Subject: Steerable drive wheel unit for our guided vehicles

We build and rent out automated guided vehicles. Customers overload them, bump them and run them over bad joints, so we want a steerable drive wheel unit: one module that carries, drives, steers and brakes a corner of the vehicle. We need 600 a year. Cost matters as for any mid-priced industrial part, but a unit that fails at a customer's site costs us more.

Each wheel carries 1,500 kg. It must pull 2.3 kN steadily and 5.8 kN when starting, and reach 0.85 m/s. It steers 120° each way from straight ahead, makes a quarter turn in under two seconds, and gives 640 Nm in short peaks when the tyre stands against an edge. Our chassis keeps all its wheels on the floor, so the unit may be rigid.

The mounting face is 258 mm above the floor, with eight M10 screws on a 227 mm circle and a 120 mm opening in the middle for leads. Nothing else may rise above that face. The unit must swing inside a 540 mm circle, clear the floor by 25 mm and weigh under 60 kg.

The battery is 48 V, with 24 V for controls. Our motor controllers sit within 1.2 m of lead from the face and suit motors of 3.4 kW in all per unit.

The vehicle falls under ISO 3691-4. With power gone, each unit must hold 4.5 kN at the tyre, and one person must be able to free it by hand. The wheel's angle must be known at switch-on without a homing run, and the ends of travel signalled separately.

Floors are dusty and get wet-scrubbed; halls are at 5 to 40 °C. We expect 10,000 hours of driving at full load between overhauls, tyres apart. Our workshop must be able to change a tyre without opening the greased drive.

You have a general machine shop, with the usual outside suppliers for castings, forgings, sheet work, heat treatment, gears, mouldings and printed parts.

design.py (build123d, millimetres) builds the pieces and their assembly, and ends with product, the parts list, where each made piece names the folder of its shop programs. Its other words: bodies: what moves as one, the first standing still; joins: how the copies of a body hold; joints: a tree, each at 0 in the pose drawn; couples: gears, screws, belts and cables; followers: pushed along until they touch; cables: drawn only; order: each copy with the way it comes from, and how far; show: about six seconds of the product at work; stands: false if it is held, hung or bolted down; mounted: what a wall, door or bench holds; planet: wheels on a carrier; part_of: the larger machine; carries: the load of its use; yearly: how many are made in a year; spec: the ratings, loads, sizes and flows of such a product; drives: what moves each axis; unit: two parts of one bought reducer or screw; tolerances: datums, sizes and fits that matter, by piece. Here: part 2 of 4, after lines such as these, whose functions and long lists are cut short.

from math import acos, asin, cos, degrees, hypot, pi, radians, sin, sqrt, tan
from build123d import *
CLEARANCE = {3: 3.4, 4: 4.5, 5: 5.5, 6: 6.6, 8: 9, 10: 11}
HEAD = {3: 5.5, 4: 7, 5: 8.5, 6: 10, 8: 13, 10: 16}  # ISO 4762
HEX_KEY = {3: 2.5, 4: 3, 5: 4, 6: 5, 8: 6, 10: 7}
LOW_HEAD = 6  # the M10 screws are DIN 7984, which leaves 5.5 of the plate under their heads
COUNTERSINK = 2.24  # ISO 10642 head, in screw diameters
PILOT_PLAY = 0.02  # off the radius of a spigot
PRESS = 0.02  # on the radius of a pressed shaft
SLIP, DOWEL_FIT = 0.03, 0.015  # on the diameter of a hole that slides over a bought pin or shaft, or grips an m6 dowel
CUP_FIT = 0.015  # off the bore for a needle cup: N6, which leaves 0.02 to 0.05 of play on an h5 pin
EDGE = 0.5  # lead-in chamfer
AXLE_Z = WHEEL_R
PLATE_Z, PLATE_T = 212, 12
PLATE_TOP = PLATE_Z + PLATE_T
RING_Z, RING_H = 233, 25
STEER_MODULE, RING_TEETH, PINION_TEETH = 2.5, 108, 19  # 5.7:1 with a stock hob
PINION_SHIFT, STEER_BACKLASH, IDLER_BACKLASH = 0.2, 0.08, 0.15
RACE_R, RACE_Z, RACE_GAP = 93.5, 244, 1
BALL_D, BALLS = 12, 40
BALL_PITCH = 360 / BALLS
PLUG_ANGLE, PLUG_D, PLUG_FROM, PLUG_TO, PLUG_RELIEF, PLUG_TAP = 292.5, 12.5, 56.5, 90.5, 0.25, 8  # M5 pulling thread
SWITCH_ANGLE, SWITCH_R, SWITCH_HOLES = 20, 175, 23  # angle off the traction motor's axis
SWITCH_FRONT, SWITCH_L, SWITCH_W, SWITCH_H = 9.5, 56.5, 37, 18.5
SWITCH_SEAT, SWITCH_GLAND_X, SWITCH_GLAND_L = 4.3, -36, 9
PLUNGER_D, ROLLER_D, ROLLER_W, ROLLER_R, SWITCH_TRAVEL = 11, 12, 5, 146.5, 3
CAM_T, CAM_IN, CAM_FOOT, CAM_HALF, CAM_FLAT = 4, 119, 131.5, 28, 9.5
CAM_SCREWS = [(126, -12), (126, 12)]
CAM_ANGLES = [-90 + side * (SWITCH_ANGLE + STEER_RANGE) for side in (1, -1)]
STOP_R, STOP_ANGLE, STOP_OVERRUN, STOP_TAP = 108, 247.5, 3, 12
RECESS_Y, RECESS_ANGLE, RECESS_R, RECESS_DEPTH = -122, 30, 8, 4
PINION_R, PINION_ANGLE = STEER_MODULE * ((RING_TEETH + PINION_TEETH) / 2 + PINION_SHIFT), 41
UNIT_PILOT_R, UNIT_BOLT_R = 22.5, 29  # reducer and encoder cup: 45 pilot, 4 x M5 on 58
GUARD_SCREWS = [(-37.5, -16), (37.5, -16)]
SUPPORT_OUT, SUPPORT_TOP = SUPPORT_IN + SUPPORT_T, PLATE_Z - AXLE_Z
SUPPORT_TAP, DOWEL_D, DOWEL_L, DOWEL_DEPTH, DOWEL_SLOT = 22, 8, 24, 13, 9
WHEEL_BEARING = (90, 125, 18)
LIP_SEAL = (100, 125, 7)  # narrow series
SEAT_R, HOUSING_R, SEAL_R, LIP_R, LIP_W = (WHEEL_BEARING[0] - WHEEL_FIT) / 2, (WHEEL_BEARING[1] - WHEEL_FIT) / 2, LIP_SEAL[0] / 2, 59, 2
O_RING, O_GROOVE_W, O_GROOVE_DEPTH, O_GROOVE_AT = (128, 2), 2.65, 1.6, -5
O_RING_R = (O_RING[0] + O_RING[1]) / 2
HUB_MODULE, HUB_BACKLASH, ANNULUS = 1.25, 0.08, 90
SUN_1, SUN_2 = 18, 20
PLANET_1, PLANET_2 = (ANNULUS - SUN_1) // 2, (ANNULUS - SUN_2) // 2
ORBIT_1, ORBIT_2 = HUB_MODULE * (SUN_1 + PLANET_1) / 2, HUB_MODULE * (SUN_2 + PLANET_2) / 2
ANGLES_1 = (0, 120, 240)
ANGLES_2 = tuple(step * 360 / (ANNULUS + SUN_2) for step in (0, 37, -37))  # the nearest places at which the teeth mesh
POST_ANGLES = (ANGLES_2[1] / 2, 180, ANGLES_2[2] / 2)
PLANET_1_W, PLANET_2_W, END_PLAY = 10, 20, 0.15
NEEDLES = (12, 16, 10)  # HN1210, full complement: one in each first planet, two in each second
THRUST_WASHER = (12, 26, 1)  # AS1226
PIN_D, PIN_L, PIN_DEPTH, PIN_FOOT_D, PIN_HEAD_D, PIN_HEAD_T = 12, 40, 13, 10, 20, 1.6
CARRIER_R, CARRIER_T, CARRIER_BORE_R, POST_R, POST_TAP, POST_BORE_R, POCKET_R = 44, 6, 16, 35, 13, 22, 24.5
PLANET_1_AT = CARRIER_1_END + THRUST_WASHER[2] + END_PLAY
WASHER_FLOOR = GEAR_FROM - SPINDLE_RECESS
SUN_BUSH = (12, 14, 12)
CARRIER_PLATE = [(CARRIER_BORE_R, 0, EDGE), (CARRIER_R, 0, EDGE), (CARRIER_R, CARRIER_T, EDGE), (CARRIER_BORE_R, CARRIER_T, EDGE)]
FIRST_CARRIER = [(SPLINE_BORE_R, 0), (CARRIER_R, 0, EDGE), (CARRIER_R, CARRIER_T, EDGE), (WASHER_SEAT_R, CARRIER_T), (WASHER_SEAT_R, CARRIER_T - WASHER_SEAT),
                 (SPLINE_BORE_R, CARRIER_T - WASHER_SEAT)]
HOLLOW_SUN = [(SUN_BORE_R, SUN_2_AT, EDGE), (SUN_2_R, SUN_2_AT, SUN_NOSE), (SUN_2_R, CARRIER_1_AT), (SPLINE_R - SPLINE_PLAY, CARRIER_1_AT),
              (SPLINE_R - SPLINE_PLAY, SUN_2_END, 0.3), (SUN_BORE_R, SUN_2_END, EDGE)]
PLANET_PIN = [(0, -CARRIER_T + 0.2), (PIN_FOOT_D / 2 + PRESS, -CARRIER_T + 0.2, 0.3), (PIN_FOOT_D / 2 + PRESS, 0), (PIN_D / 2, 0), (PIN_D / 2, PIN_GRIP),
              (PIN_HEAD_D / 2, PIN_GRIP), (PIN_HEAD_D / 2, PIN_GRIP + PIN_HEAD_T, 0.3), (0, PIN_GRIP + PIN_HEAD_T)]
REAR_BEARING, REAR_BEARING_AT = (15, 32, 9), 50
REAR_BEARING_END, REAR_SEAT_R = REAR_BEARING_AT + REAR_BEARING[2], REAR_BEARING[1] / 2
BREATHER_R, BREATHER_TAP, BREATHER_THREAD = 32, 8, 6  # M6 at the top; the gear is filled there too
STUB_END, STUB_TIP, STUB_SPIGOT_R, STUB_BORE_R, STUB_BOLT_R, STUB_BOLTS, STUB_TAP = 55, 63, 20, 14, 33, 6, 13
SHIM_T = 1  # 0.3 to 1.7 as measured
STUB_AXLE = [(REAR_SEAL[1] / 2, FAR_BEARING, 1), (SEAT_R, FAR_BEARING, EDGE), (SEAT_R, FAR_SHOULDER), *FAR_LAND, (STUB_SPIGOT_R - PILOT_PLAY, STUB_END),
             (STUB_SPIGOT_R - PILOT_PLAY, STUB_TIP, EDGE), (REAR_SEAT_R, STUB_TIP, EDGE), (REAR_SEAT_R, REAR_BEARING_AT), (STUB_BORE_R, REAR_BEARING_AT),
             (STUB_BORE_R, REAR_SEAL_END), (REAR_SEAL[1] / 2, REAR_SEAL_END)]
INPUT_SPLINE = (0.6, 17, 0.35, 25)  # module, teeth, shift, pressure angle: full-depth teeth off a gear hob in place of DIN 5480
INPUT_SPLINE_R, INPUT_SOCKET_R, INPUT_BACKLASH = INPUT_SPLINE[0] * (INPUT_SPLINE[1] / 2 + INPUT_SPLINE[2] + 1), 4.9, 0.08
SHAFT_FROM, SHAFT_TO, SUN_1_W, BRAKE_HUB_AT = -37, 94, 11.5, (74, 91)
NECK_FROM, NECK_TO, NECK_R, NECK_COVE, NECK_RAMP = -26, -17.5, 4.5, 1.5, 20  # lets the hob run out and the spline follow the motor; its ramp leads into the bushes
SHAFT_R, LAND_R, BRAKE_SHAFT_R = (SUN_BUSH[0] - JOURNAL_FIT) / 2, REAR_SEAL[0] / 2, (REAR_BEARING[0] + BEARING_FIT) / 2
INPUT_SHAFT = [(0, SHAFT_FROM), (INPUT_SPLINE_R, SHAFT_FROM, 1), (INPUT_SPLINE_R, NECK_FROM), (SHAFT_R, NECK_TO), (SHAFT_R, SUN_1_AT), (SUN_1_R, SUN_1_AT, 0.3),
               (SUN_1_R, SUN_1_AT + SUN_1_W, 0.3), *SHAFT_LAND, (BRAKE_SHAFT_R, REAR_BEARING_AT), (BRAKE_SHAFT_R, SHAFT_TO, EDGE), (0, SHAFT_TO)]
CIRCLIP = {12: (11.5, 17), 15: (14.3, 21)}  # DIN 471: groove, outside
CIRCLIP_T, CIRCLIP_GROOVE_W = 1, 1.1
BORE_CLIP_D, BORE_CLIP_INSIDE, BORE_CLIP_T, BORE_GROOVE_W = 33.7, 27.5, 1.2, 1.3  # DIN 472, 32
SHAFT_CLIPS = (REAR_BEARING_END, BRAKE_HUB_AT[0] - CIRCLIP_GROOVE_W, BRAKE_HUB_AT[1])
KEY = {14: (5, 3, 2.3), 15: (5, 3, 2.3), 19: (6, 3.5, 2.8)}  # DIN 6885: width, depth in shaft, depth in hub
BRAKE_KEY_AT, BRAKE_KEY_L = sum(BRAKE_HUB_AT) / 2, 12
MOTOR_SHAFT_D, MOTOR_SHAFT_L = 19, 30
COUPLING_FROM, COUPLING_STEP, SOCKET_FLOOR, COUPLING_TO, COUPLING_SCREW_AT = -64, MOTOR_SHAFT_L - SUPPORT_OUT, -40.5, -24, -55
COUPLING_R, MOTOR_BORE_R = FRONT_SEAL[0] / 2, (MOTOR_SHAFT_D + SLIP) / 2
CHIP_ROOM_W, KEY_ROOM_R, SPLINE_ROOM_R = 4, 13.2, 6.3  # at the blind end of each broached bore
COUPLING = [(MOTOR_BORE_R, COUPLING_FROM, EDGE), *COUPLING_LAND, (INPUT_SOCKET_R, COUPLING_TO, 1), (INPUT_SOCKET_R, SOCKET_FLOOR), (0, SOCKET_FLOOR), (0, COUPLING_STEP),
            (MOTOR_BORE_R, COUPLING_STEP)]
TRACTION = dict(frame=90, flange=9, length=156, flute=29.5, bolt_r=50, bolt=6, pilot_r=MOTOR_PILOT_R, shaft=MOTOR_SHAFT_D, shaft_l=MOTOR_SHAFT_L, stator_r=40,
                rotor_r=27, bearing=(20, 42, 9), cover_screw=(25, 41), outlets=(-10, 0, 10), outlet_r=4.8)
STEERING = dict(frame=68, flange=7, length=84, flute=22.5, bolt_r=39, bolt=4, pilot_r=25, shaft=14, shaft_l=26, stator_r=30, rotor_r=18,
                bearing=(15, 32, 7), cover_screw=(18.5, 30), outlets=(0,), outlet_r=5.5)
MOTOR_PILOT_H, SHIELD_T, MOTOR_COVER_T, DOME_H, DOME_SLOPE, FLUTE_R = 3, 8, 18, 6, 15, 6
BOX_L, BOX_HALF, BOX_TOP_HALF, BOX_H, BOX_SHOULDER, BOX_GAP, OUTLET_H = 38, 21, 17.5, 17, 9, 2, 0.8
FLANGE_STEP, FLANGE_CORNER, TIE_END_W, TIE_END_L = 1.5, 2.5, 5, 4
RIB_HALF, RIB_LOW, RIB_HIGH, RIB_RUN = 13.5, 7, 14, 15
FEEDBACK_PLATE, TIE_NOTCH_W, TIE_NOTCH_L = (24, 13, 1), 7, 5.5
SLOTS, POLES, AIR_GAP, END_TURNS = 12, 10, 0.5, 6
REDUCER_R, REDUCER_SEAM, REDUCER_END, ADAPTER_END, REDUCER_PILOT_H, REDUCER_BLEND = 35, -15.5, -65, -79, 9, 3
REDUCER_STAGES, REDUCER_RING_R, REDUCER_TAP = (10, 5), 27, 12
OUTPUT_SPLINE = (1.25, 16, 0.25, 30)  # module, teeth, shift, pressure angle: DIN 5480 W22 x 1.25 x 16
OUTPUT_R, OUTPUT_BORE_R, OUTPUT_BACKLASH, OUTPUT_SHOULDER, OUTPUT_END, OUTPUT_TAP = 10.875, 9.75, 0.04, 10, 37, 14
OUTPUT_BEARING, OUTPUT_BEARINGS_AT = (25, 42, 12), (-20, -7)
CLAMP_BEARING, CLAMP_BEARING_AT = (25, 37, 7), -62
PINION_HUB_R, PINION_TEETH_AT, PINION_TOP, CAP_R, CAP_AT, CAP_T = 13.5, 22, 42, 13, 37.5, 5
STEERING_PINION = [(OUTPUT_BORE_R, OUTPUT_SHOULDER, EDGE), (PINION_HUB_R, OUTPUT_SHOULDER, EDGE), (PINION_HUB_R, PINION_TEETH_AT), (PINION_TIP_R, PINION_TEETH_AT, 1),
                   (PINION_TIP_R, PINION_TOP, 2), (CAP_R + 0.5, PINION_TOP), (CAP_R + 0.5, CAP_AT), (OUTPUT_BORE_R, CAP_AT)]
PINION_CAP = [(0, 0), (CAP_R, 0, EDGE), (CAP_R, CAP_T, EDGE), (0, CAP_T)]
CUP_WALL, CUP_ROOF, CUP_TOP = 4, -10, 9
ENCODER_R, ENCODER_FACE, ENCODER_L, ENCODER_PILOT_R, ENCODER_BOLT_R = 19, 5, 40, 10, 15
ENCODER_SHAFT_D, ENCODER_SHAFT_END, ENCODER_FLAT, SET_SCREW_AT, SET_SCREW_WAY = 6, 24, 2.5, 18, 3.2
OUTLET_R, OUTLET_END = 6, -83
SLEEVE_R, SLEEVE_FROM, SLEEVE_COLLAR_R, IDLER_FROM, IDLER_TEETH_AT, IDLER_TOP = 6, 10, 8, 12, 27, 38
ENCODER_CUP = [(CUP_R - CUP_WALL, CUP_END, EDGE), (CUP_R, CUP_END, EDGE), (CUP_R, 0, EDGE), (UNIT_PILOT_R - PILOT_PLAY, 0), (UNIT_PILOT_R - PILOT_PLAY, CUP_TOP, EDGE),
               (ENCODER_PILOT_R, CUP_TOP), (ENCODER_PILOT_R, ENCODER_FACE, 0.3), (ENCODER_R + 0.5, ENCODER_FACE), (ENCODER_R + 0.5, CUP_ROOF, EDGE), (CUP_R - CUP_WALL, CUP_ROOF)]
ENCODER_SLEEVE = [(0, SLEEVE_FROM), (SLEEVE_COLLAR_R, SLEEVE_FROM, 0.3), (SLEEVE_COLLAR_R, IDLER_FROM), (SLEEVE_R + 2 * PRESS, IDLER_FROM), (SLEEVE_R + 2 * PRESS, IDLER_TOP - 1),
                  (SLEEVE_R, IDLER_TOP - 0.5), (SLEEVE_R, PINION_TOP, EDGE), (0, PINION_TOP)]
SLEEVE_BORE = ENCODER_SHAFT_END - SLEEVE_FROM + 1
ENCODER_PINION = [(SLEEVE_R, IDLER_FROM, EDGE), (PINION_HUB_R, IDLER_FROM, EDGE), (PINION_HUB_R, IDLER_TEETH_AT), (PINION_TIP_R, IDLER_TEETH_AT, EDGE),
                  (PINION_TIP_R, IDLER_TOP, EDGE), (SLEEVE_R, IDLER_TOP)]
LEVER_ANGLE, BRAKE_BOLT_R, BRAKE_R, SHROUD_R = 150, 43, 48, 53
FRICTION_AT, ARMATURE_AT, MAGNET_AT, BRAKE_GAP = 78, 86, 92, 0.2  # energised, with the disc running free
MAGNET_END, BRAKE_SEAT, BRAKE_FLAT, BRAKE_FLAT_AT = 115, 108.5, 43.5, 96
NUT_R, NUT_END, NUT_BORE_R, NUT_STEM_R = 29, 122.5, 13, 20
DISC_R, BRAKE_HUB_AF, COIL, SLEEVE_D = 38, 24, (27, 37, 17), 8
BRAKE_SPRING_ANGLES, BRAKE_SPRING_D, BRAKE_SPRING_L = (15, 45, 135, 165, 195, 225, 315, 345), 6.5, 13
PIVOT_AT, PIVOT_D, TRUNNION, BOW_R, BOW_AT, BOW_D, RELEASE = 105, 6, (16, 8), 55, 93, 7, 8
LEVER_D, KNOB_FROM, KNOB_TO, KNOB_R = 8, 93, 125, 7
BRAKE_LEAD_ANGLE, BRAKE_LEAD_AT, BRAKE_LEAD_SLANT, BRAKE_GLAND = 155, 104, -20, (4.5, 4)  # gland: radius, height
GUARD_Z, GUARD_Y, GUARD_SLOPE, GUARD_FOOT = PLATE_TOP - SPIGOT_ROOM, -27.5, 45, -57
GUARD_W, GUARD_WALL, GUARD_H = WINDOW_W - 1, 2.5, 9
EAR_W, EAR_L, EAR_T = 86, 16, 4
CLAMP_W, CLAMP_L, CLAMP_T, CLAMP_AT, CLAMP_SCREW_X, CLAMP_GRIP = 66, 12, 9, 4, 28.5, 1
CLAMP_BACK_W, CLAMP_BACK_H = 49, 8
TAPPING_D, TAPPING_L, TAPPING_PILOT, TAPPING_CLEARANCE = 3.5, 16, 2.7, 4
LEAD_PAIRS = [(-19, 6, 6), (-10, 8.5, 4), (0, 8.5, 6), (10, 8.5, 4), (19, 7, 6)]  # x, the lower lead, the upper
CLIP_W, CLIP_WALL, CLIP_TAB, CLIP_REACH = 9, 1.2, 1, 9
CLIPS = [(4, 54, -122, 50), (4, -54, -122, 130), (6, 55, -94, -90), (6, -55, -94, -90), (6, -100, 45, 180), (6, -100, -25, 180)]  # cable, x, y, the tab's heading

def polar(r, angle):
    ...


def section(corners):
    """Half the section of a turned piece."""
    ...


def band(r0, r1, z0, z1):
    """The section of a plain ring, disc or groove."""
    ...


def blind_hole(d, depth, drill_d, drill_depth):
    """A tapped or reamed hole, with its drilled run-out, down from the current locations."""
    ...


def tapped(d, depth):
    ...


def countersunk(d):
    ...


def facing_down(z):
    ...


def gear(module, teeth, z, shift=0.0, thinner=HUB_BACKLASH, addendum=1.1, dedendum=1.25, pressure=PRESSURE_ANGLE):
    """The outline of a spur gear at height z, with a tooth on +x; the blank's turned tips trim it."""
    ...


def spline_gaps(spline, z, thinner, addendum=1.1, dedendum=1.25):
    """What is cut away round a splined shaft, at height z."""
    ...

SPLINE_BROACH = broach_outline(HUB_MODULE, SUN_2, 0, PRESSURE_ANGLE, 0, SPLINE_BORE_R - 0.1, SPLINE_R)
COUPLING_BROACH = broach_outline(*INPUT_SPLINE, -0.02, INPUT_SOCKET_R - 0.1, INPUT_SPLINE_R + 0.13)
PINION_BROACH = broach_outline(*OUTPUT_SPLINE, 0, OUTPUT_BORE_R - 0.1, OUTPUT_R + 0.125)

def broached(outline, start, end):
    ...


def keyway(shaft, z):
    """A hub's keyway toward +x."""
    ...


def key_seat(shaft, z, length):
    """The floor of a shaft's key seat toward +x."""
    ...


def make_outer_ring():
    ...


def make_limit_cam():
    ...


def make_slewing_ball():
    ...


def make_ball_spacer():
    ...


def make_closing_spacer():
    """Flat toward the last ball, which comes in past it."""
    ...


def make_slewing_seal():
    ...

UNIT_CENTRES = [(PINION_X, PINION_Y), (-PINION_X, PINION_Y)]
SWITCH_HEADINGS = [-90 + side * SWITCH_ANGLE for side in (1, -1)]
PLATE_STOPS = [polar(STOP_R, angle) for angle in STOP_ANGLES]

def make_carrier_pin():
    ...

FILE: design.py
def make_carrier_plate():
    with BuildPart() as plate:
        revolve(section(CARRIER_PLATE), Axis.Z)
        with Locations(*[polar(ORBIT_2, angle) for angle in ANGLES_2]):
            Hole((PIN_D + SLIP) / 2)
        with Locations(*[(*polar(POST_R, angle), CARRIER_T) for angle in POST_ANGLES]):
            countersunk(6)
    return plate.part


def make_first_carrier():
    with BuildPart() as carrier:
        revolve(section(FIRST_CARRIER), Axis.Z)
        with Locations(*[polar(ORBIT_1, angle) for angle in ANGLES_1]):
            Hole(PIN_FOOT_D / 2)
        broached(SPLINE_BROACH, 0, CARRIER_T)
    return carrier.part


def planet_blank(teeth, width):
    tip, bore = HUB_MODULE * (teeth / 2 + 1), (NEEDLES[1] - CUP_FIT) / 2
    return [(bore, 0, 0.3), (tip, 0, 0.3), (tip, width, 0.3), (bore, width, 0.3)]


FIRST_PLANET, SECOND_PLANET = planet_blank(PLANET_1, PLANET_1_W), planet_blank(PLANET_2, PLANET_2_W)


def make_first_planet():
    with BuildPart() as planet:
        revolve(section(FIRST_PLANET), Axis.Z)
        extrude(gear(HUB_MODULE, PLANET_1, -1), PLANET_1_W + 2, mode=Mode.INTERSECT)
    return planet.part


def make_second_planet():
    with BuildPart() as planet:
        revolve(section(SECOND_PLANET), Axis.Z)
        extrude(gear(HUB_MODULE, PLANET_2, -1), PLANET_2_W + 2, mode=Mode.INTERSECT)
    return planet.part


def make_hollow_sun():
    with BuildPart() as sun:
        revolve(section(HOLLOW_SUN), Axis.Z)
        extrude(gear(HUB_MODULE, SUN_2, WASHER_FLOOR), PLANET_1_AT - WASHER_FLOOR, mode=Mode.INTERSECT)
    return sun.part


def make_planet_pin():
    with BuildPart() as pin:
        revolve(section(PLANET_PIN), Axis.Z)
    return pin.part


def neck_path(r):
    """(radius, station) along the neck's floor and up its ramp, for the middle of the cove."""
    rise = SHAFT_R + 1 - r
    return [(r, NECK_FROM + NECK_COVE), (r, NECK_TO), (r + rise, NECK_TO + rise / tan(radians(NECK_RAMP)))]


def make_input_shaft():
    """Runs from the motor through both stages to the brake; the first sun is cut on it."""
    floor = [(r + NECK_COVE, z) for r, z in neck_path(NECK_R)]
    with BuildPart() as shaft:
        revolve(section(INPUT_SHAFT), Axis.Z)
        with BuildSketch(Plane.XZ):
            Polygon(*floor, (floor[-1][0], floor[0][1]), align=None)
            offset(amount=NECK_COVE)
        revolve(axis=Axis.Z, mode=Mode.SUBTRACT)
        extrude(gear(HUB_MODULE, SUN_1, SHAFT_FROM - 1), SHAFT_TO - SHAFT_FROM + 2, mode=Mode.INTERSECT)
        extrude(spline_gaps(INPUT_SPLINE, SHAFT_FROM, INPUT_BACKLASH), NECK_TO - SHAFT_FROM, dir=(0, 0, 1), mode=Mode.SUBTRACT)
        for z in SHAFT_CLIPS:
            revolve(band(CIRCLIP[15][0] / 2, BRAKE_SHAFT_R, z, z + CIRCLIP_GROOVE_W), Axis.Z, mode=Mode.SUBTRACT)
        extrude(key_seat(REAR_BEARING[0], BRAKE_KEY_AT, BRAKE_KEY_L), BRAKE_SHAFT_R, mode=Mode.SUBTRACT)
    return shaft.part


def make_coupling():
    """Keyed on the motor's shaft; its nose runs in the front seal, and its spline in the gear's grease."""
    with BuildPart() as coupling:
        revolve(section(COUPLING), Axis.Z)
        revolve(band(0, KEY_ROOM_R, COUPLING_STEP - CHIP_ROOM_W, COUPLING_STEP), Axis.Z, mode=Mode.SUBTRACT)
        revolve(band(0, SPLINE_ROOM_R, SOCKET_FLOOR, SOCKET_FLOOR + CHIP_ROOM_W), Axis.Z, mode=Mode.SUBTRACT)
        extrude(keyway(MOTOR_SHAFT_D, COUPLING_FROM), COUPLING_STEP - CHIP_ROOM_W / 2 - COUPLING_FROM, mode=Mode.SUBTRACT)
        broached(COUPLING_BROACH, SOCKET_FLOOR + CHIP_ROOM_W / 2, COUPLING_TO)
        with Locations(Location((0, COUPLING_R, COUPLING_SCREW_AT), (-90, 0, 0))):
            Hole(5 / 2, COUPLING_R)
    return coupling.part


def make_stub_axle():
    with BuildPart() as stub:
        revolve(section(STUB_AXLE), Axis.Z)
        revolve(band(0, BORE_CLIP_D / 2, REAR_BEARING_END, REAR_BEARING_END + BORE_GROOVE_W), Axis.Z, mode=Mode.SUBTRACT)
        with Locations((0, 0, STUB_END)), PolarLocations(STUB_BOLT_R, STUB_BOLTS):
            tapped(8, STUB_TAP)
    return stub.part


def shim_outline():
    with BuildSketch() as sketch:
        Circle(SEAL_R - EDGE)
        Circle(STUB_SPIGOT_R + EDGE, mode=Mode.SUBTRACT)
        with PolarLocations(STUB_BOLT_R, STUB_BOLTS):
            Circle(CLEARANCE[8] / 2, mode=Mode.SUBTRACT)
    return sketch.sketch


def make_bearing_shim():
    """Chosen at assembly for 0 to 0.1 of end play in the wheel."""
    with BuildPart() as shim:
        extrude(shim_outline(), SHIM_T)
    return shim.part


# ================================================================ pinions and encoder cup
def make_steering_pinion():
    with BuildPart() as pinion:
        revolve(section(STEERING_PINION), Axis.Z)
        extrude(gear(STEER_MODULE, PINION_TEETH, 0, PINION_SHIFT, STEER_BACKLASH), PINION_TOP + 1, mode=Mode.INTERSECT)
        broached(PINION_BROACH, OUTPUT_SHOULDER, CAP_AT)
    return pinion.part


def make_pinion_cap():
    with BuildPart() as cap:
        revolve(section(PINION_CAP), Axis.Z)
        with Locations((0, 0, CAP_T)):
            countersunk(5)
    return cap.part


def make_encoder_pinion():
    with BuildPart() as pinion:
        revolve(section(ENCODER_PINION), Axis.Z)
        extrude(gear(STEER_MODULE, PINION_TEETH, 0, PINION_SHIFT, IDLER_BACKLASH), PINION_TOP, mode=Mode.INTERSECT)
        with Locations(Location((PINION_HUB_R, 0, SET_SCREW_AT), (0, 90, 0))):
            Hole(SET_SCREW_WAY / 2, PINION_HUB_R)
    return pinion.part


def make_encoder_sleeve():
    with BuildPart() as sleeve:
        revolve(section(ENCODER_SLEEVE), Axis.Z)
        revolve(band(CIRCLIP[12][0] / 2, SLEEVE_COLLAR_R, IDLER_TOP, IDLER_TOP + CIRCLIP_GROOVE_W), Axis.Z, mode=Mode.SUBTRACT)
        with Locations(facing_down(SLEEVE_FROM)):
            blind_hole(ENCODER_SHAFT_D, SLEEVE_BORE, ENCODER_SHAFT_D - 0.2, SLEEVE_BORE + 2)
        with Locations(Location((SLEEVE_COLLAR_R, 0, SET_SCREW_AT), (0, 90, 0))):
            Hole(3 / 2, SLEEVE_COLLAR_R)
    return sleeve.part


def make_encoder_cup():
    with BuildPart() as cup:
        revolve(section(ENCODER_CUP), Axis.Z)
        with PolarLocations(UNIT_BOLT_R, 4):
            Hole(5 / 2)
        with Locations((0, 0, CUP_TOP)), PolarLocations(ENCODER_BOLT_R, 3):
            countersunk(3)
    return cup.part


# ================================================================ cable guard and its clamp
SLOPE = Plane((0, GUARD_Y, 0), x_dir=(1, 0, 0), z_dir=(0, *polar(1, 90 + GUARD_SLOPE)))  # the trough's floor, y up the slope
CLAMP_FACE = SLOPE.location * Pos(0, CLAMP_AT, GUARD_H)


def lead_slots(place, layer, grip):
    """Sections of one layer's leads in the clamp, each open toward the clamp's face at place."""
    side = 1 if layer else -1
    with BuildSketch(Plane(place * Rot(X=90))) as sketch:
        for x, *pair in LEAD_PAIRS:
            with Locations((x, -side * grip)):
                SlotOverall(2 * pair[layer], pair[layer], rotation=90)
    return sketch.sketch


def make_cable_guard():
    foot, head = ((CLAMP_FACE * Pos(Y=side * CLAMP_L / 2)).position for side in (-1, 1))
    with BuildPart() as guard:
        with BuildSketch(SLOPE.offset(-GUARD_WALL)):
            with Locations((0, GUARD_FOOT)):
                Rectangle(GUARD_W, CLAMP_AT - GUARD_FOOT, align=(Align.CENTER, Align.MIN))
        extrude(amount=GUARD_WALL + GUARD_H)
        with BuildSketch(Plane.YZ):
            Polygon((foot.Y, 0), (head.Y + head.Z / tan(radians(GUARD_SLOPE)), 0), (head.Y, head.Z), (foot.Y, foot.Z), align=None)
        extrude(amount=CLAMP_W / 2, both=True)
        with BuildSketch():
            with Locations((0, GUARD_SCREWS[0][1])):
                RectangleRounded(EAR_W, EAR_L, 4)
            with Locations(*GUARD_SCREWS):
                Circle(CLEARANCE[4] / 2, mode=Mode.SUBTRACT)
        extrude(amount=EAR_T)
        with BuildSketch(SLOPE):
            with Locations((0, CLAMP_AT - CLAMP_L / 2)):
                Rectangle(GUARD_W - 2 * GUARD_WALL, -2 * GUARD_FOOT, align=(Align.CENTER, Align.MAX))
        extrude(amount=GUARD_H, mode=Mode.SUBTRACT)
        extrude(lead_slots(CLAMP_FACE, 0, 0), CLAMP_L, both=True, mode=Mode.SUBTRACT)
        with Locations(CLAMP_FACE), GridLocations(2 * CLAMP_SCREW_X, 1, 2, 1):
            Hole(TAPPING_PILOT / 2, TAPPING_L - CLAMP_T + 2)
    return guard.part


def make_cable_clamp():
    """Presses each upper lead on its lower one; its raised back keeps it from bowing off the middle ones."""
    with BuildPart() as clamp:
        with BuildSketch():
            RectangleRounded(CLAMP_W, CLAMP_L, 2)
            with GridLocations(2 * CLAMP_SCREW_X, 1, 2, 1):
                Circle(TAPPING_CLEARANCE / 2, mode=Mode.SUBTRACT)
        extrude(amount=CLAMP_T)
        with BuildSketch(Plane.XZ):
            with Locations((0, CLAMP_T)):
                Trapezoid(CLAMP_BACK_W, CLAMP_BACK_H, 45, align=(Align.CENTER, Align.MIN))
        extrude(amount=CLAMP_L / 2, both=True)
        extrude(lead_slots(Location(), 1, CLAMP_GRIP), CLAMP_L, both=True, mode=Mode.SUBTRACT)
    return clamp.part


# ================================================================ standard parts
def hex_socket(key, z, depth):
    with BuildSketch(Plane.XY.offset(z)) as sketch:
        RegularPolygon(key / 2, 6, major_radius=False)
    extrude(sketch.sketch, -depth, mode=Mode.SUBTRACT)


def make_cap_screw(d, length, head=None):
    head = head or d
    with BuildPart() as screw:
        revolve(section([(0, -length), (d / 2, -length, min(0.12 * d, 0.6)), (d / 2, 0), (HEAD[d] / 2, 0), (HEAD[d] / 2, head, 0.1 * head), (0, head)]), Axis.Z)
        hex_socket(HEX_KEY[d], head, 0.55 * head)
    return screw.part


def make_tapping_screw():
    with BuildPart() as screw:
        revolve(section([(0, -TAPPING_L), (0.35, -TAPPING_L), (TAPPING_D / 2, 2.8 - TAPPING_L), (TAPPING_D / 2, 0), (3.3, 0), (3.3, 2.9, 1.1), (0, 2.9)]), Axis.Z)
        with Locations((0, 0, 2.9)), PolarLocations(0, 2, 0, 180):
            Box(3.6, 0.8, 3, mode=Mode.SUBTRACT)
    return screw.part


def make_breather():
    with BuildPart() as breather:
        with BuildSketch():
            RegularPolygon(8 / 2, 6, major_radius=False)
        extrude(amount=4.5)
        revolve(band(0, 3, -BREATHER_THREAD, 0), Axis.Z)
        Hole(1.5, BREATHER_THREAD)
    return breather.part


def make_countersunk_screw(d, length):
    head = COUNTERSINK * d / 2
    with BuildPart() as screw:
        revolve(section([(0, -length), (d / 2, -length, 0.1 * d), (d / 2, d / 2 - head), (head, 0), (0, 0)]), Axis.Z)
        hex_socket(HEX_KEY[d] * 0.8, 0, 0.44 * d)
    return screw.part


def make_set_screw(d, length):
    with BuildPart() as screw:
        revolve(section([(0, -length), (d / 2, -length, 0.12 * d), (d / 2, 0), (0, 0)]), Axis.Z)
        hex_socket(d / 2, 0, 0.6 * d)
    return screw.part


def make_dowel(d, length):
    with BuildPart() as dowel:
        revolve(section([(0, 0), (d / 2, 0, 0.1 * d), (d / 2, length, 0.1 * d), (0, length)]), Axis.Z)
    return dowel.part


def make_ring(bore, outside, width, play=0.0):
    """A washer, bush, needle cup, coil, spring or one-piece bearing; play is what its bore has once it is pressed in."""
    with BuildPart() as ring:
        revolve(band(bore / 2 + play, outside / 2, 0, width), Axis.Z)
    return ring.part


def ball_row(bore, outside, width, play=0.0):
    """The section of a deep-groove bearing's balls."""
    with BuildSketch(Plane.XZ) as sketch:
        with Locations(((bore + outside) / 4, width / 2)):
            Circle(0.14 * (outside - bore) + play)
    return sketch.sketch


def make_inner_race(bore, outside, width):
    with BuildPart() as ring:
        revolve(band(bore / 2, bore / 2 + 0.16 * (outside - bore), 0, width), Axis.Z)
        revolve(ball_row(bore, outside, width, 0.05), Axis.Z, mode=Mode.SUBTRACT)
    return ring.part


def make_outer_race(bore, outside, width):
    """The outer ring with its balls and seals."""
    inside, shoulder = bore / 2 + 0.16 * (outside - bore) + 0.05, outside / 2 - 0.13 * (outside - bore)
    with BuildPart() as ring:
        revolve(section([(inside, EDGE), (shoulder, EDGE), (shoulder, 0), (outside / 2, 0, 0.3), (outside / 2, width, 0.3), (shoulder, width),
                         (shoulder, width - EDGE), (inside, width - EDGE)]), Axis.Z)
        revolve(ball_row(bore, outside, width), Axis.Z)
    return ring.part


def make_lip_seal(shaft, bore, width):
    """Its air side lies at z = 0."""
    lip, case = shaft / 2, bore / 2 + PRESS
    with BuildPart() as seal:
        revolve(section([(lip + 1, 0), (case, 0), (case, width, EDGE), (case - 2, width), (case - 2, 2), (lip + 3, 2), (lip + 3, width - 1),
                         (lip + 1, width - 1), (lip - 0.2, width - 2.5), (lip + 1, width - 4.5)]), Axis.Z)
    return seal.part


def make_o_ring():
    with BuildPart() as ring:
        Torus(O_RING_R, O_RING[1] / 2)
    return ring.part

def make_circlip(inside, outside, thickness=CIRCLIP_T):
    with BuildPart() as clip:
        with BuildSketch():
            Circle(outside / 2)
            Circle(inside / 2, mode=Mode.SUBTRACT)
            Rectangle(outside, 2, align=(Align.MAX, Align.CENTER), mode=Mode.SUBTRACT)
        extrude(amount=thickness)
    return clip.part


def make_key(shaft, length):
    with BuildPart() as key:
        extrude(key_seat(shaft, 0, length), KEY[shaft][0])
    return key.part


# ================================================================ servo motors, bought
def motor_outline(motor, z):
    """The square frame with its four corner flutes."""
    frame, flute = motor["frame"], motor["flute"]
    with BuildSketch(Plane.XY.offset(z)) as sketch:
        Rectangle(frame, frame)
        with GridLocations(2 * flute + frame, 2 * flute + frame, 2, 2):
            RectangleRounded(frame, frame, FLUTE_R, mode=Mode.SUBTRACT)
        fillet([v for v in sketch.vertices() if max(abs(v.X), abs(v.Y)) > frame / 2 - 0.1], 2)
    return sketch.sketch


def motor_stations(motor):
    """Where cover and end shield end, and where the stator stack begins and ends."""
    cover = MOTOR_COVER_T - motor["length"]
    return cover, cover + SHIELD_T, cover + SHIELD_T + END_TURNS + 1, -motor["flange"] - END_TURNS - 1


def cover_screws(motor):
    x, y = motor["cover_screw"]
    return [(-x, y), (-y, -x), (x, -y), (y, x)]


def make_motor_flange(motor):
    half, (x, y) = motor["frame"] / 2 + FLANGE_STEP, motor["cover_screw"]
    with BuildPart() as flange:
        with BuildSketch():
            RectangleRounded(2 * half, 2 * half, FLANGE_CORNER)
        extrude(amount=-motor["flange"])
        revolve(section([(0, 0), (motor["pilot_r"] - PILOT_PLAY, 0), (motor["pilot_r"] - PILOT_PLAY, MOTOR_PILOT_H, EDGE), (0, MOTOR_PILOT_H)]), Axis.Z)
        with BuildSketch():
            with PolarLocations(0, 4), Locations((x + 3, half)):
                SlotOverall(2 * (half - y), TIE_END_W, rotation=90)
        extrude(amount=-TIE_END_L, mode=Mode.SUBTRACT)
        with PolarLocations(motor["bolt_r"], 4, 45):
            Hole(CLEARANCE[motor["bolt"]] / 2)
        Hole(motor["bearing"][0] / 2 + 2)
        revolve(band(0, motor["bearing"][1] / 2, -motor["flange"], motor["bearing"][2] - motor["flange"]), Axis.Z, mode=Mode.SUBTRACT)
    return flange.part


def make_motor_housing(motor):
    shield = motor_stations(motor)[1]
    with BuildPart() as housing:
        extrude(motor_outline(motor, shield), -motor["flange"] - shield)
        Hole(motor["stator_r"])
    return housing.part


def make_motor_shield(motor):
    cover, half, (x, y) = motor_stations(motor)[0], motor["frame"] / 2, motor["cover_screw"]
    with BuildPart() as part:
        extrude(motor_outline(motor, cover), SHIELD_T)
        chamfer(part.faces().sort_by(Axis.Z)[0].edges(), 0.4)
        with Locations((0, 0, cover)):
            Hole(motor["bearing"][1] / 2)
        with BuildSketch(Plane.XY.offset(cover)):
            with PolarLocations(0, 4), Locations((x, half)):
                SlotOverall(2 * (half - y) + TIE_NOTCH_W, TIE_NOTCH_W, rotation=90)
        extrude(amount=TIE_NOTCH_L, mode=Mode.SUBTRACT)
    return part.part


def rib_slope(motor):
    """The sloping face of the feedback socket."""
    middle = (0, motor["frame"] / 2 + (RIB_LOW + RIB_HIGH) / 2, motor_stations(motor)[0] - RIB_RUN / 2)
    return Location(Plane(middle, x_dir=(1, 0, 0), z_dir=(0, RIB_RUN, RIB_HIGH - RIB_LOW)))


def make_motor_cover(motor):
    half, end, seam = motor["frame"] / 2, -motor["length"], motor_stations(motor)[0]
    with BuildPart() as cover:
        extrude(motor_outline(motor, end), MOTOR_COVER_T)
        revolve(section([(0, end - DOME_H), (half - 2 - DOME_SLOPE, end - DOME_H), (half - 2, end), (0, end)]), Axis.Z)
        with BuildSketch(Plane.YZ):
            Polygon((0, seam), (0, end - DOME_H), (half + 5, end - DOME_H), (half + 11, end - 1), (half + 11, end + 0.5), (half + RIB_HIGH, seam - RIB_RUN),
                    (half + RIB_LOW, seam), align=None)
        extrude(amount=RIB_HALF, both=True)
        revolve(band(0, motor["rotor_r"] + 4, end + 2, seam), Axis.Z, mode=Mode.SUBTRACT)
        with Locations(rib_slope(motor)):
            Hole(3, 4)
    return cover.part


def make_feedback_plate():
    with BuildPart() as plate:
        with BuildSketch():
            RectangleRounded(*FEEDBACK_PLATE[:2], 2)
        extrude(amount=FEEDBACK_PLATE[2])
        Hole(3)
    return plate.part


def box_middle(motor):
    return motor_stations(motor)[0] + BOX_GAP + BOX_L / 2


def box_outlets(motor):
    """The grommets of the power leads, toward the flange."""
    return [(x, motor["frame"] / 2 + BOX_SHOULDER, box_middle(motor) + BOX_L / 2 + OUTLET_H) for x in motor["outlets"]]


def make_terminal_box(motor):
    half, middle = motor["frame"] / 2, box_middle(motor)
    side = [(BOX_HALF, half), (BOX_HALF, half + BOX_SHOULDER), (BOX_TOP_HALF, half + BOX_H)]
    with BuildPart() as box:
        with BuildSketch(Plane.XY.offset(middle)):
            Polygon(*side, *[(-x, y) for x, y in side[::-1]], align=None)
        extrude(amount=BOX_L / 2, both=True)
        with Locations(Location((0, half + BOX_H, middle - BOX_L / 2), (45, 0, 0))):
            Box(3 * BOX_HALF, *[(BOX_H - BOX_SHOULDER) * sqrt(2)] * 2, mode=Mode.SUBTRACT)
        with BuildSketch(Plane((0, half + BOX_SHOULDER, middle + 3), x_dir=(1, 0, 0), z_dir=(0, 1, 0))):
            with GridLocations(2 * BOX_HALF, 1, 2, 1):
                SlotOverall(16, 7)
        extrude(amount=BOX_H, mode=Mode.SUBTRACT)
        with Locations(*box_outlets(motor)):
            Cylinder(motor["outlet_r"], OUTLET_H, align=(Align.CENTER, Align.CENTER, Align.MAX))
    return box.part


def motor_screws(motor):
    """The heads on the cover, the end shield, the terminal box and the feedback socket."""
    on_box = [Location((side * (BOX_HALF - 4.5), motor["frame"] / 2 + BOX_SHOULDER, box_middle(motor) + 3), (-90, 0, 0)) for side in (-1, 1)]
    on_rib = [rib_slope(motor) * Pos(side * 8, 0, FEEDBACK_PLATE[2]) for side in (-1, 1)]
    on_shield = [Pos(-x, y) * facing_down(motor_stations(motor)[0] + TIE_NOTCH_L) for x, y in cover_screws(motor)]
    return [Pos(x, y) * facing_down(-motor["length"]) for x, y in cover_screws(motor)] + on_shield + on_box + on_rib


def make_motor_screw_head():
    with BuildPart() as head:
        revolve(section([(0, 0), (HEAD[3] / 2, 0), (HEAD[3] / 2, 2.5, 0.8), (0, 2.5)]), Axis.Z)
        hex_socket(HEX_KEY[3], 2.5, 1.5)
    return head.part


def stator_slots(motor, z):
    inner, outer = motor["rotor_r"] + 2, motor["stator_r"] - 4
    with BuildSketch(Plane.XY.offset(z)) as sketch:
        with PolarLocations((inner + outer) / 2, SLOTS):
            Rectangle(outer - inner, inner / 3.5)
    return sketch.sketch


def make_stator(motor):
    *_, start, end = motor_stations(motor)
    with BuildPart() as stator:
        revolve(band(motor["rotor_r"] + AIR_GAP, motor["stator_r"], start, end), Axis.Z)
        extrude(stator_slots(motor, start), end - start, mode=Mode.SUBTRACT)
    return stator.part


def make_winding(motor):
    *_, start, end = motor_stations(motor)
    with BuildPart() as winding:
        extrude(stator_slots(motor, start), end - start)
        for z in (start - END_TURNS, end):
            revolve(band(motor["rotor_r"] + 1.5, motor["stator_r"] - 2, z, z + END_TURNS), Axis.Z)
    return winding.part


def make_rotor(motor):
    cover, _, start, end = motor_stations(motor)
    journal, shaft, core = motor["bearing"][0] / 2, motor["shaft"] / 2, motor["rotor_r"] - 2.5
    with BuildPart() as rotor:
        revolve(section([(0, cover - 7), (12, cover - 7), (12, cover - 5), (journal - 2, cover - 5), (journal - 2, cover - 1), (journal, cover - 1), (journal, start),
                         (motor["rotor_r"], start), (motor["rotor_r"], end), (journal, end), (journal, MOTOR_PILOT_H), (shaft, MOTOR_PILOT_H),
                         (shaft, motor["shaft_l"], EDGE), (0, motor["shaft_l"])]), Axis.Z)
        with Locations((0, 0, (start + end) / 2)), PolarLocations(core + 2, POLES):
            Box(4, 1.5, end - start, mode=Mode.SUBTRACT)
        extrude(key_seat(motor["shaft"], motor["shaft_l"] - 12, 18), KEY[motor["shaft"]][0])
    return rotor.part


def make_motor_encoder(motor):
    """The board that reads the code disc on the rotor's end."""
    cover = motor_stations(motor)[0]
    with BuildPart() as board:
        revolve(band(0, motor["rotor_r"] + 4, cover - 11, cover - 9.4), Axis.Z)
        with Locations((8, 0, cover - 8.7)):
            Box(6, 6, 1.4)
    return board.part


# ================================================================ steering reducer, bought; its teeth are pitch cylinders, and its planets are one with their carriers
def reducer_planets(ratio, z, width):
    """The three planets of a stage, with their pins reaching up to the carrier."""
    sun = REDUCER_RING_R / (ratio - 1)
    with Locations((0, 0, z)), PolarLocations((REDUCER_RING_R + sun) / 2, 3):
        Cylinder((REDUCER_RING_R - sun) / 2 - 0.2, width, align=(Align.CENTER, Align.CENTER, Align.MIN))
        Cylinder(3, width + 2, align=(Align.CENTER, Align.CENTER, Align.MIN))


def make_reducer_flange():
    cup, (lower, upper), width = OUTPUT_BEARING[1] / 2, OUTPUT_BEARINGS_AT, OUTPUT_BEARING[2]
    with BuildPart() as flange:
        revolve(section([(cup, lower), (REDUCER_RING_R, lower), (REDUCER_RING_R, REDUCER_SEAM), (REDUCER_R, REDUCER_SEAM, EDGE), (REDUCER_R, 0, EDGE), (UNIT_PILOT_R - PILOT_PLAY, 0),
                         (UNIT_PILOT_R - PILOT_PLAY, REDUCER_PILOT_H, EDGE), (14.2, REDUCER_PILOT_H), (14.2, upper + width + 1), (cup, upper + width + 1), (cup, upper),
                         (cup - 2, upper), (cup - 2, lower + width), (cup, lower + width)]), Axis.Z)
        with PolarLocations(UNIT_BOLT_R, 4):
            Hole(5 / 2, REDUCER_TAP)
    return flange.part


def make_reducer_ring():
    with BuildPart() as ring:
        revolve(section([(CLAMP_BEARING[1] / 2, REDUCER_END), (REDUCER_R, REDUCER_END), (REDUCER_R, REDUCER_SEAM, EDGE), (REDUCER_RING_R, REDUCER_SEAM),
                         (REDUCER_RING_R, -51), (CLAMP_BEARING[1] / 2, -51)]), Axis.Z)
    return ring.part


def make_reducer_adapter():
    side = STEERING["frame"] + 2 * FLANGE_STEP
    with BuildPart() as adapter:
        with BuildSketch(Plane.XZ):
            with Locations((REDUCER_R, REDUCER_END)):
                Rectangle(REDUCER_BLEND, REDUCER_BLEND, align=(Align.MIN, Align.MIN))
            with Locations((REDUCER_R + REDUCER_BLEND, REDUCER_END + REDUCER_BLEND)):
                Circle(REDUCER_BLEND - 0.2, mode=Mode.SUBTRACT)
        revolve(axis=Axis.Z)
        revolve(band(0, side, ADAPTER_END, REDUCER_END), Axis.Z)
        with BuildSketch(Plane.XY.offset(ADAPTER_END)):
            RectangleRounded(side, side, FLANGE_CORNER)
        extrude(amount=-ADAPTER_END, mode=Mode.INTERSECT)
        Hole(16)
        with Locations((0, 0, ADAPTER_END)):
            Hole(STEERING["pilot_r"], MOTOR_PILOT_H + EDGE)
            with PolarLocations(STEERING["bolt_r"], 4, 45):
                Hole(4 / 2, REDUCER_TAP)
    return adapter.part


def make_reducer_input():
    """The hub for the motor's shaft, with the first sun."""
    bore, sun = STEERING["shaft"] / 2, REDUCER_RING_R / (REDUCER_STAGES[0] - 1)
    seat, below, above = CLAMP_BEARING[0] / 2, CLAMP_BEARING_AT - 0.05, CLAMP_BEARING_AT + CLAMP_BEARING[2] + 0.05
    with BuildPart() as clamp:
        revolve(section([(bore, -74, EDGE), (seat + 2, -74), (seat + 2, below), (seat, below), (seat, above), (seat + 2, above), (seat + 2, -50), (sun, -50),
                         (sun, -41.1), (0, -41.1), (0, -52), (bore, -52)]), Axis.Z)
        extrude(keyway(STEERING["shaft"], -74), 22, mode=Mode.SUBTRACT)
    return clamp.part


def make_reducer_stage():
    """The first carrier with its planets and the second sun."""
    sun = REDUCER_RING_R / (REDUCER_STAGES[1] - 1)
    with BuildPart() as stage:
        revolve(section([(0, -41), (22, -41), (22, -38), (sun, -38), (sun, -25.1), (0, -25.1)]), Axis.Z)
        reducer_planets(REDUCER_STAGES[0], -49, 7)
    return stage.part


def make_reducer_output():
    journal, below, above = OUTPUT_BEARING[0] / 2, OUTPUT_BEARINGS_AT[0] - 0.05, OUTPUT_BEARINGS_AT[1] + OUTPUT_BEARING[2] + 0.05
    with BuildPart() as output:
        revolve(section([(0, -25), (24, -25), (24, -21), (journal + 2, -21), (journal + 2, below), (journal, below), (journal, above), (journal + 1.5, above),
                         (journal + 1.5, OUTPUT_SHOULDER), (OUTPUT_R, OUTPUT_SHOULDER), (OUTPUT_R, OUTPUT_END, 1), (0, OUTPUT_END)]), Axis.Z)
        reducer_planets(REDUCER_STAGES[1], -37, 11)
        extrude(spline_gaps(OUTPUT_SPLINE, OUTPUT_SHOULDER, OUTPUT_BACKLASH, 0.5, 0.6), OUTPUT_END - OUTPUT_SHOULDER, dir=(0, 0, 1), mode=Mode.SUBTRACT)
        with Locations((0, 0, OUTPUT_END)):
            Hole(5 / 2, OUTPUT_TAP)
    return output.part


# ================================================================ brake, bought
def make_brake_flange():
    with BuildPart() as flange:
        revolve(section([(18, SUPPORT_OUT), (SHROUD_R, SUPPORT_OUT), (SHROUD_R, ARMATURE_AT + 2, 1.5), (BRAKE_R + 0.5, ARMATURE_AT + 2), (BRAKE_R + 0.5, FRICTION_AT),
                         (18, FRICTION_AT)]), Axis.Z)
        with PolarLocations(BRAKE_BOLT_R, 3):
            Hole(CLEARANCE[5] / 2)
    return flange.part


def make_brake_hub():
    with BuildPart() as hub:
        with BuildSketch(Plane.XY.offset(BRAKE_HUB_AT[0])):
            RegularPolygon(BRAKE_HUB_AF / 2, 6, major_radius=False)
            Circle(BRAKE_SHAFT_R, mode=Mode.SUBTRACT)
        extrude(amount=BRAKE_HUB_AT[1] - BRAKE_HUB_AT[0])
        extrude(keyway(REAR_BEARING[0], SUPPORT_OUT), SHAFT_TO - SUPPORT_OUT, mode=Mode.SUBTRACT)
    return hub.part


def make_brake_disc():
    near, far, lining = FRICTION_AT + BRAKE_GAP / 2, ARMATURE_AT - BRAKE_GAP / 2, 26
    with BuildPart() as disc:
        revolve(section([(0, near + 1), (lining, near + 1), (lining, near), (DISC_R, near), (DISC_R, far), (lining, far), (lining, far - 1), (0, far - 1)]), Axis.Z)
        with BuildSketch(Plane.XY.offset(FRICTION_AT)):
            RegularPolygon(BRAKE_HUB_AF / 2, 6, major_radius=False)
        extrude(amount=ARMATURE_AT - FRICTION_AT, mode=Mode.SUBTRACT)
    return disc.part


def make_brake_armature():
    with BuildPart() as armature:
        revolve(section([(NUT_STEM_R, ARMATURE_AT), (BRAKE_R, ARMATURE_AT), (BRAKE_R, MAGNET_AT, EDGE), (NUT_STEM_R, MAGNET_AT)]), Axis.Z)
        with PolarLocations(BRAKE_BOLT_R, 3):
            Hole(SLEEVE_D / 2 + 0.1)
    return armature.part


BRAKE_LEAD = Pos(*polar(BRAKE_R, BRAKE_LEAD_ANGLE), BRAKE_LEAD_AT) * Rot(Z=BRAKE_LEAD_ANGLE + BRAKE_LEAD_SLANT) * Rot(Y=90) * Pos(Z=BRAKE_GLAND[1])  # the gland's mouth


def make_brake_magnet():
    with BuildPart() as magnet:
        revolve(section([(NUT_STEM_R, MAGNET_AT), (BRAKE_R, MAGNET_AT, EDGE), (BRAKE_R, MAGNET_END, 1), (NUT_STEM_R, MAGNET_END)]), Axis.Z)
        revolve(band(COIL[0], COIL[1], MAGNET_AT, MAGNET_AT + COIL[2]), Axis.Z, mode=Mode.SUBTRACT)
        with BuildSketch(Plane.XY.offset(BRAKE_FLAT_AT)):
            with GridLocations(1, 2 * BRAKE_FLAT + BRAKE_R, 1, 2):
                Rectangle(2 * BRAKE_R, BRAKE_R)
        extrude(amount=MAGNET_END - BRAKE_FLAT_AT, mode=Mode.SUBTRACT)
        with BuildSketch(Plane.XY.offset(BRAKE_SEAT)):
            with PolarLocations(BRAKE_R, 3):
                SlotOverall(27, 18)
        extrude(amount=MAGNET_END - BRAKE_SEAT, mode=Mode.SUBTRACT)
        with PolarLocations(BRAKE_BOLT_R, 3):
            Hole(CLEARANCE[5] / 2)
        with Locations(BRAKE_LEAD):
            Cylinder(BRAKE_GLAND[0], 2 * BRAKE_GLAND[1], align=(Align.CENTER, Align.CENTER, Align.MAX))
        with Locations(*[(*polar(BRAKE_BOLT_R - 1, angle), MAGNET_AT) for angle in BRAKE_SPRING_ANGLES]):
            Hole(BRAKE_SPRING_D / 2 + 0.25, BRAKE_SPRING_L)
        with Locations(*[Location((0, side * (BRAKE_FLAT + TRUNNION[1] / 2 - 1), PIVOT_AT), (90, 0, 0)) for side in (-1, 1)]):
            Cylinder(PIVOT_D / 2, TRUNNION[1] + 2)
    return magnet.part


def make_brake_nut():
    with BuildPart() as nut:
        revolve(section([(NUT_BORE_R, MAGNET_END - 12), (NUT_STEM_R, MAGNET_END - 12), (NUT_STEM_R, MAGNET_END + 2), (NUT_R, MAGNET_END + 2), (NUT_R, NUT_END, EDGE),
                         (NUT_BORE_R, NUT_END, EDGE)]), Axis.Z)
        with Locations((0, 0, NUT_END)), PolarLocations(NUT_R, 4, 50):
            Box(6, 5, 2 * (NUT_END - MAGNET_END), mode=Mode.SUBTRACT)
    return nut.part


def make_brake_stirrup():
    leg = BRAKE_FLAT + 0.2 + TRUNNION[1] / 2
    half = [(6, leg + 1, PIVOT_AT - 1), (16, leg + 1, PIVOT_AT - 4.5), (26, leg + 0.5, BOW_AT + 4), (*polar(BOW_R, 50), BOW_AT + 0.5), (*polar(BOW_R, 35), BOW_AT),
            (*polar(BOW_R, 18), BOW_AT)]
    with BuildPart() as trunnion:
        Box(TRUNNION[0] + 2, TRUNNION[1], TRUNNION[0])
        chamfer(trunnion.edges(), 0.8)
        with BuildSketch(Plane.XY.offset(TRUNNION[0] / 2)):
            SlotOverall(12, TRUNNION[1] - 3)
            Circle(1.8, mode=Mode.SUBTRACT)  # the pull bolt's end
        extrude(amount=-2, mode=Mode.SUBTRACT)
    with BuildPart() as stirrup:
        with BuildLine() as bow:
            path = Spline(*half, (BOW_R, 0, BOW_AT), *[(x, -y, z) for x, y, z in half[::-1]])
        with BuildSketch(Plane(path @ 0, z_dir=path % 0)):
            Circle(BOW_D / 2 - 0.5)
        sweep(path=bow.line)
        with Locations(*[(0, side * leg, PIVOT_AT) for side in (-1, 1)]):
            add(trunnion.part)
        with Locations(Location((0, 0, PIVOT_AT), (90, 0, 0))):
            Hole(PIVOT_D / 2 + 0.03)
        with BuildSketch(Plane((BOW_R - 4, 0, BOW_AT), z_dir=(1, 0, 0))):
            Circle(KNOB_R + 0.5)
        extrude(amount=9)
        with BuildSketch(Plane((BOW_R + 5, 0, BOW_AT), z_dir=(1, 0, 0))):
            RegularPolygon(KNOB_R - 2, 6, major_radius=False)
        extrude(amount=4)
        with BuildSketch(Plane((BOW_R + 6, 0, BOW_AT), z_dir=(1, 0, 0))):
            Circle(LEVER_D / 2)
        extrude(amount=KNOB_FROM - BOW_R + 6)
    return stirrup.part


def make_brake_knob():
    length = KNOB_TO - KNOB_FROM
    with BuildPart() as knob:
        revolve(section([(LEVER_D / 2, 0), (LEVER_D / 2 + 0.8, 0), (KNOB_R, length - 5), (KNOB_R - 1, length - 2), (KNOB_R - 3.5, length), (0, length), (0, 12),
                         (LEVER_D / 2, 12)]), Axis.Z)
    return knob.part


# ================================================================ sensors and clips, bought
def make_encoder_body():
    end = ENCODER_FACE - ENCODER_L
    with BuildPart() as body:
        revolve(section([(0, OUTLET_END), (OUTLET_R, OUTLET_END, EDGE), (OUTLET_R, end), (ENCODER_R, end, 1), (ENCODER_R, ENCODER_FACE, EDGE),
                         (ENCODER_PILOT_R - PILOT_PLAY, ENCODER_FACE), (ENCODER_PILOT_R - PILOT_PLAY, CUP_TOP, 0.3), (0, CUP_TOP)]), Axis.Z)
        with Locations((0, 0, CUP_TOP)):
            Hole(ENCODER_SHAFT_D / 2 + PILOT_PLAY, 20)
        revolve(band(0, 14, -14, -11), Axis.Z, mode=Mode.SUBTRACT)
        with Locations((0, 0, ENCODER_FACE)), PolarLocations(ENCODER_BOLT_R, 3):
            Hole(3 / 2, 6)
    return body.part


def make_encoder_shaft():
    with BuildPart() as shaft:
        revolve(section([(0, -13.95), (13, -13.95), (13, -11.05), (ENCODER_SHAFT_D / 2, -11.05), (ENCODER_SHAFT_D / 2, ENCODER_SHAFT_END, 0.3), (0, ENCODER_SHAFT_END)]), Axis.Z)
        with Locations((ENCODER_FLAT, 0, ENCODER_SHAFT_END)):
            Box(2, ENCODER_SHAFT_D, 20, align=(Align.MIN, Align.CENTER, Align.CENTER), mode=Mode.SUBTRACT)
    return shaft.part


def make_switch_body():
    """x toward the ring, from the screws' line; turned over, it is the left one."""
    with BuildPart() as body:
        with Locations((SWITCH_FRONT, 0)):
            Box(SWITCH_L, SWITCH_W, SWITCH_H, align=(Align.MAX, Align.CENTER, Align.CENTER))
        fillet(body.edges(), 0.8)
        with Locations(Location((SWITCH_GLAND_X, SWITCH_W / 2), (-90, 0, 0))):
            Cone(7.5, 4.5, SWITCH_GLAND_L, align=(Align.CENTER, Align.CENTER, Align.MIN))
        with Locations(Location((SWITCH_FRONT, 0), (0, 90, 0))):
            Cylinder(PLUNGER_D / 2 + 1.5, 6)
            Hole(PLUNGER_D / 2 + 0.03, 16)
        with Locations(Location((SWITCH_FRONT - 14, 0), (0, 90, 0))):
            Hole(PLUNGER_D / 2 + 1.5, 1 + SWITCH_TRAVEL)
        with Locations((0, 0, SWITCH_H / 2), facing_down(-SWITCH_H / 2)), GridLocations(1, SWITCH_HOLES, 1, 2):
            CounterBoreHole(CLEARANCE[4] / 2, HEAD[4] / 2 + 0.3, SWITCH_SEAT)
    return body.part


def make_switch_plunger():
    roller, collar = SWITCH_R - ROLLER_R, SWITCH_FRONT - 14 + 1 + SWITCH_TRAVEL
    with BuildPart() as plunger:
        with BuildSketch(Plane.YZ.offset(collar)):
            Circle(PLUNGER_D / 2)
        extrude(amount=roller + 1.5 - collar)
        with BuildSketch(Plane.YZ.offset(collar)):
            Circle(PLUNGER_D / 2 + 1)
        extrude(amount=-3)
        with Locations((roller, 0)):
            Box(ROLLER_D + 1, ROLLER_D, ROLLER_W, mode=Mode.SUBTRACT)
    return plunger.part


def make_switch_roller():
    with BuildPart() as roller:
        Cylinder(ROLLER_D / 2, ROLLER_W)
    return roller.part


def make_cable_clip(d):
    """A lined P-clip under the plate: the cable runs along y, the tab along x."""
    loop = d / 2 + CLIP_WALL
    with BuildPart() as clip:
        with BuildSketch(Plane.XZ):
            Rectangle(CLIP_REACH + CLIP_W / 2, CLIP_TAB, align=(Align.MIN, Align.MAX))
            with Locations((0, -loop)):
                Circle(loop)
                Circle(d / 2, mode=Mode.SUBTRACT)
        extrude(amount=CLIP_W / 2, both=True)
        with Locations((CLIP_REACH, 0)):
            Hole(CLEARANCE[4] / 2)
    return clip.part


# ================================================================ places
AXLE = Location(Plane((0, 0, AXLE_Z), x_dir=(-1, 0, 0), z_dir=(0, 1, 0)))
INPUT = AXLE * Rot(Z=(PLANET_1 - 1) * 180 / SUN_1)
TRACTION_AT = AXLE * Pos(Z=-SUPPORT_OUT)
BRAKE_AT = AXLE * Rot(Z=LEVER_ANGLE)
REDUCER_AT, ENCODER_AT = (Pos(x, y, PLATE_Z) for x, y in UNIT_CENTRES)
STEERING_AT = REDUCER_AT * Pos(Z=ADAPTER_END) * Rot(Z=180)
SWITCHES_AT = [Rot(Z=heading) * Pos(SWITCH_R, 0, PLATE_TOP - RECESS_DEPTH + SWITCH_H / 2) * Rot(0, 0, 180) * Rot(X=over) for heading, over in zip(SWITCH_HEADINGS, (0, 180))]
GUARD_AT = Pos(Z=GUARD_Z)
CLAMP_ON = GUARD_AT * CLAMP_FACE
CLIPS_AT = [Pos(x, y, PLATE_Z) * Rot(Z=heading) for _, x, y, heading in CLIPS]


def pinion_turn(heading):
    """The turn at which a pinion in that direction meshes with the ring."""
    return Rot(Z=heading + 180 + (RING_TEETH * heading - 180) / PINION_TEETH)


def planet_at(orbit, teeth, angle, z):
    return AXLE * Pos(*polar(orbit, angle), z) * Rot(Z=angle - ANNULUS * angle / teeth)


def on_axle(r, angle, z):
    return AXLE * Pos(*polar(r, angle), z)


def in_race(angle):
    return Rot(Z=PLUG_ANGLE + angle) * Pos(RACE_R, 0, RACE_Z)


PINION_AT, IDLER_AT = REDUCER_AT * pinion_turn(-PINION_ANGLE), ENCODER_AT * pinion_turn(180 + PINION_ANGLE)
# In the order of loading: from the far side back to the filling hole, left and right in turn.
BALL_ANGLES = [180] + [side * (180 - k * BALL_PITCH) for k in range(1, BALLS // 2) for side in (1, -1)] + [0]
SPACER_ANGLES = [side * (180 - (k + 0.5) * BALL_PITCH) for k in range(BALLS // 2 - 1) for side in (1, -1)]
FLIP = Rot(X=180)

if __name__ == "__main__":
    ball, spacer, closing_spacer, slewing_seal, cam = make_slewing_ball(), make_ball_spacer(), make_closing_spacer(), make_slewing_seal(), make_limit_cam()
    first_planet, second_planet, planet_pin = make_first_planet(), make_second_planet(), make_planet_pin()
    needles, clips = make_ring(*NEEDLES, play=0.02), {d: make_cable_clip(d) for d in (4, 6)}
    washer, bush, carrier_pin = make_ring(*THRUST_WASHER, play=0.05), make_ring(SUN_BUSH[0], SUN_BUSH[1] + PRESS, SUN_BUSH[2], play=0.015), make_carrier_pin()
    wheel_inner, wheel_outer, lip_seal, o_ring = make_inner_race(*WHEEL_BEARING), make_outer_race(*WHEEL_BEARING), make_lip_seal(*LIP_SEAL), make_o_ring()
    switch_body, switch_plunger, switch_roller, screw_head = make_switch_body(), make_switch_plunger(), make_switch_roller(), make_motor_screw_head()
    dowel, shaft_clip, feedback_plate, tapping_screw = make_dowel(DOWEL_D, DOWEL_L), make_circlip(*CIRCLIP[15]), make_feedback_plate(), make_tapping_screw()
    m4x10, m4x16, m4x30, m5x14, m5x30, m5x45, m6x20, m8x10, m8x16, m8x20, m8x30, m10x25 = (make_cap_screw(*size) for size in (
        (4, 10), (4, 16), (4, 30), (5, 14), (5, 30), (5, 45), (6, 20), (8, 10), (8, 16), (8, 20), (8, 30), (10, 25, LOW_HEAD)))
    sunk3x8, sunk4x10, sunk6x16 = make_countersunk_screw(3, 8), make_countersunk_screw(4, 10), make_countersunk_screw(6, 16)
    traction_bearing, steering_bearing = (make_ring(*motor["bearing"], play=0.02) for motor in (TRACTION, STEERING))
    output_bearing, brake_spring = make_ring(*OUTPUT_BEARING, play=0.02), make_ring(BRAKE_SPRING_D - 2.4, BRAKE_SPRING_D, BRAKE_SPRING_L)
    brake_sleeve = make_ring(CLEARANCE[5], SLEEVE_D, MAGNET_AT - FRICTION_AT)
    assembly = Compound(children=[
        Pos(Z=RING_Z) * make_outer_ring(),  # Outer ring-1
        *[Rot(Z=angle) * Pos(CAM_IN, 0, RING_Z - CAM_T) * cam for angle in CAM_ANGLES],  # Limit cam
        *[Rot(Z=angle) * Pos(x, y) * facing_down(RING_Z - CAM_T) * sunk4x10 for angle in CAM_ANGLES for x, y in CAM_SCREWS],  # Cam screw, thread lock
        Pos(*polar(STOP_R, STOP_ANGLE)) * facing_down(RING_Z) * m8x10,  # Stop screw, thread lock-1
        Pos(*PLATE_STOPS[0], PLATE_TOP) * m8x10,  # Stop screw, thread lock-2
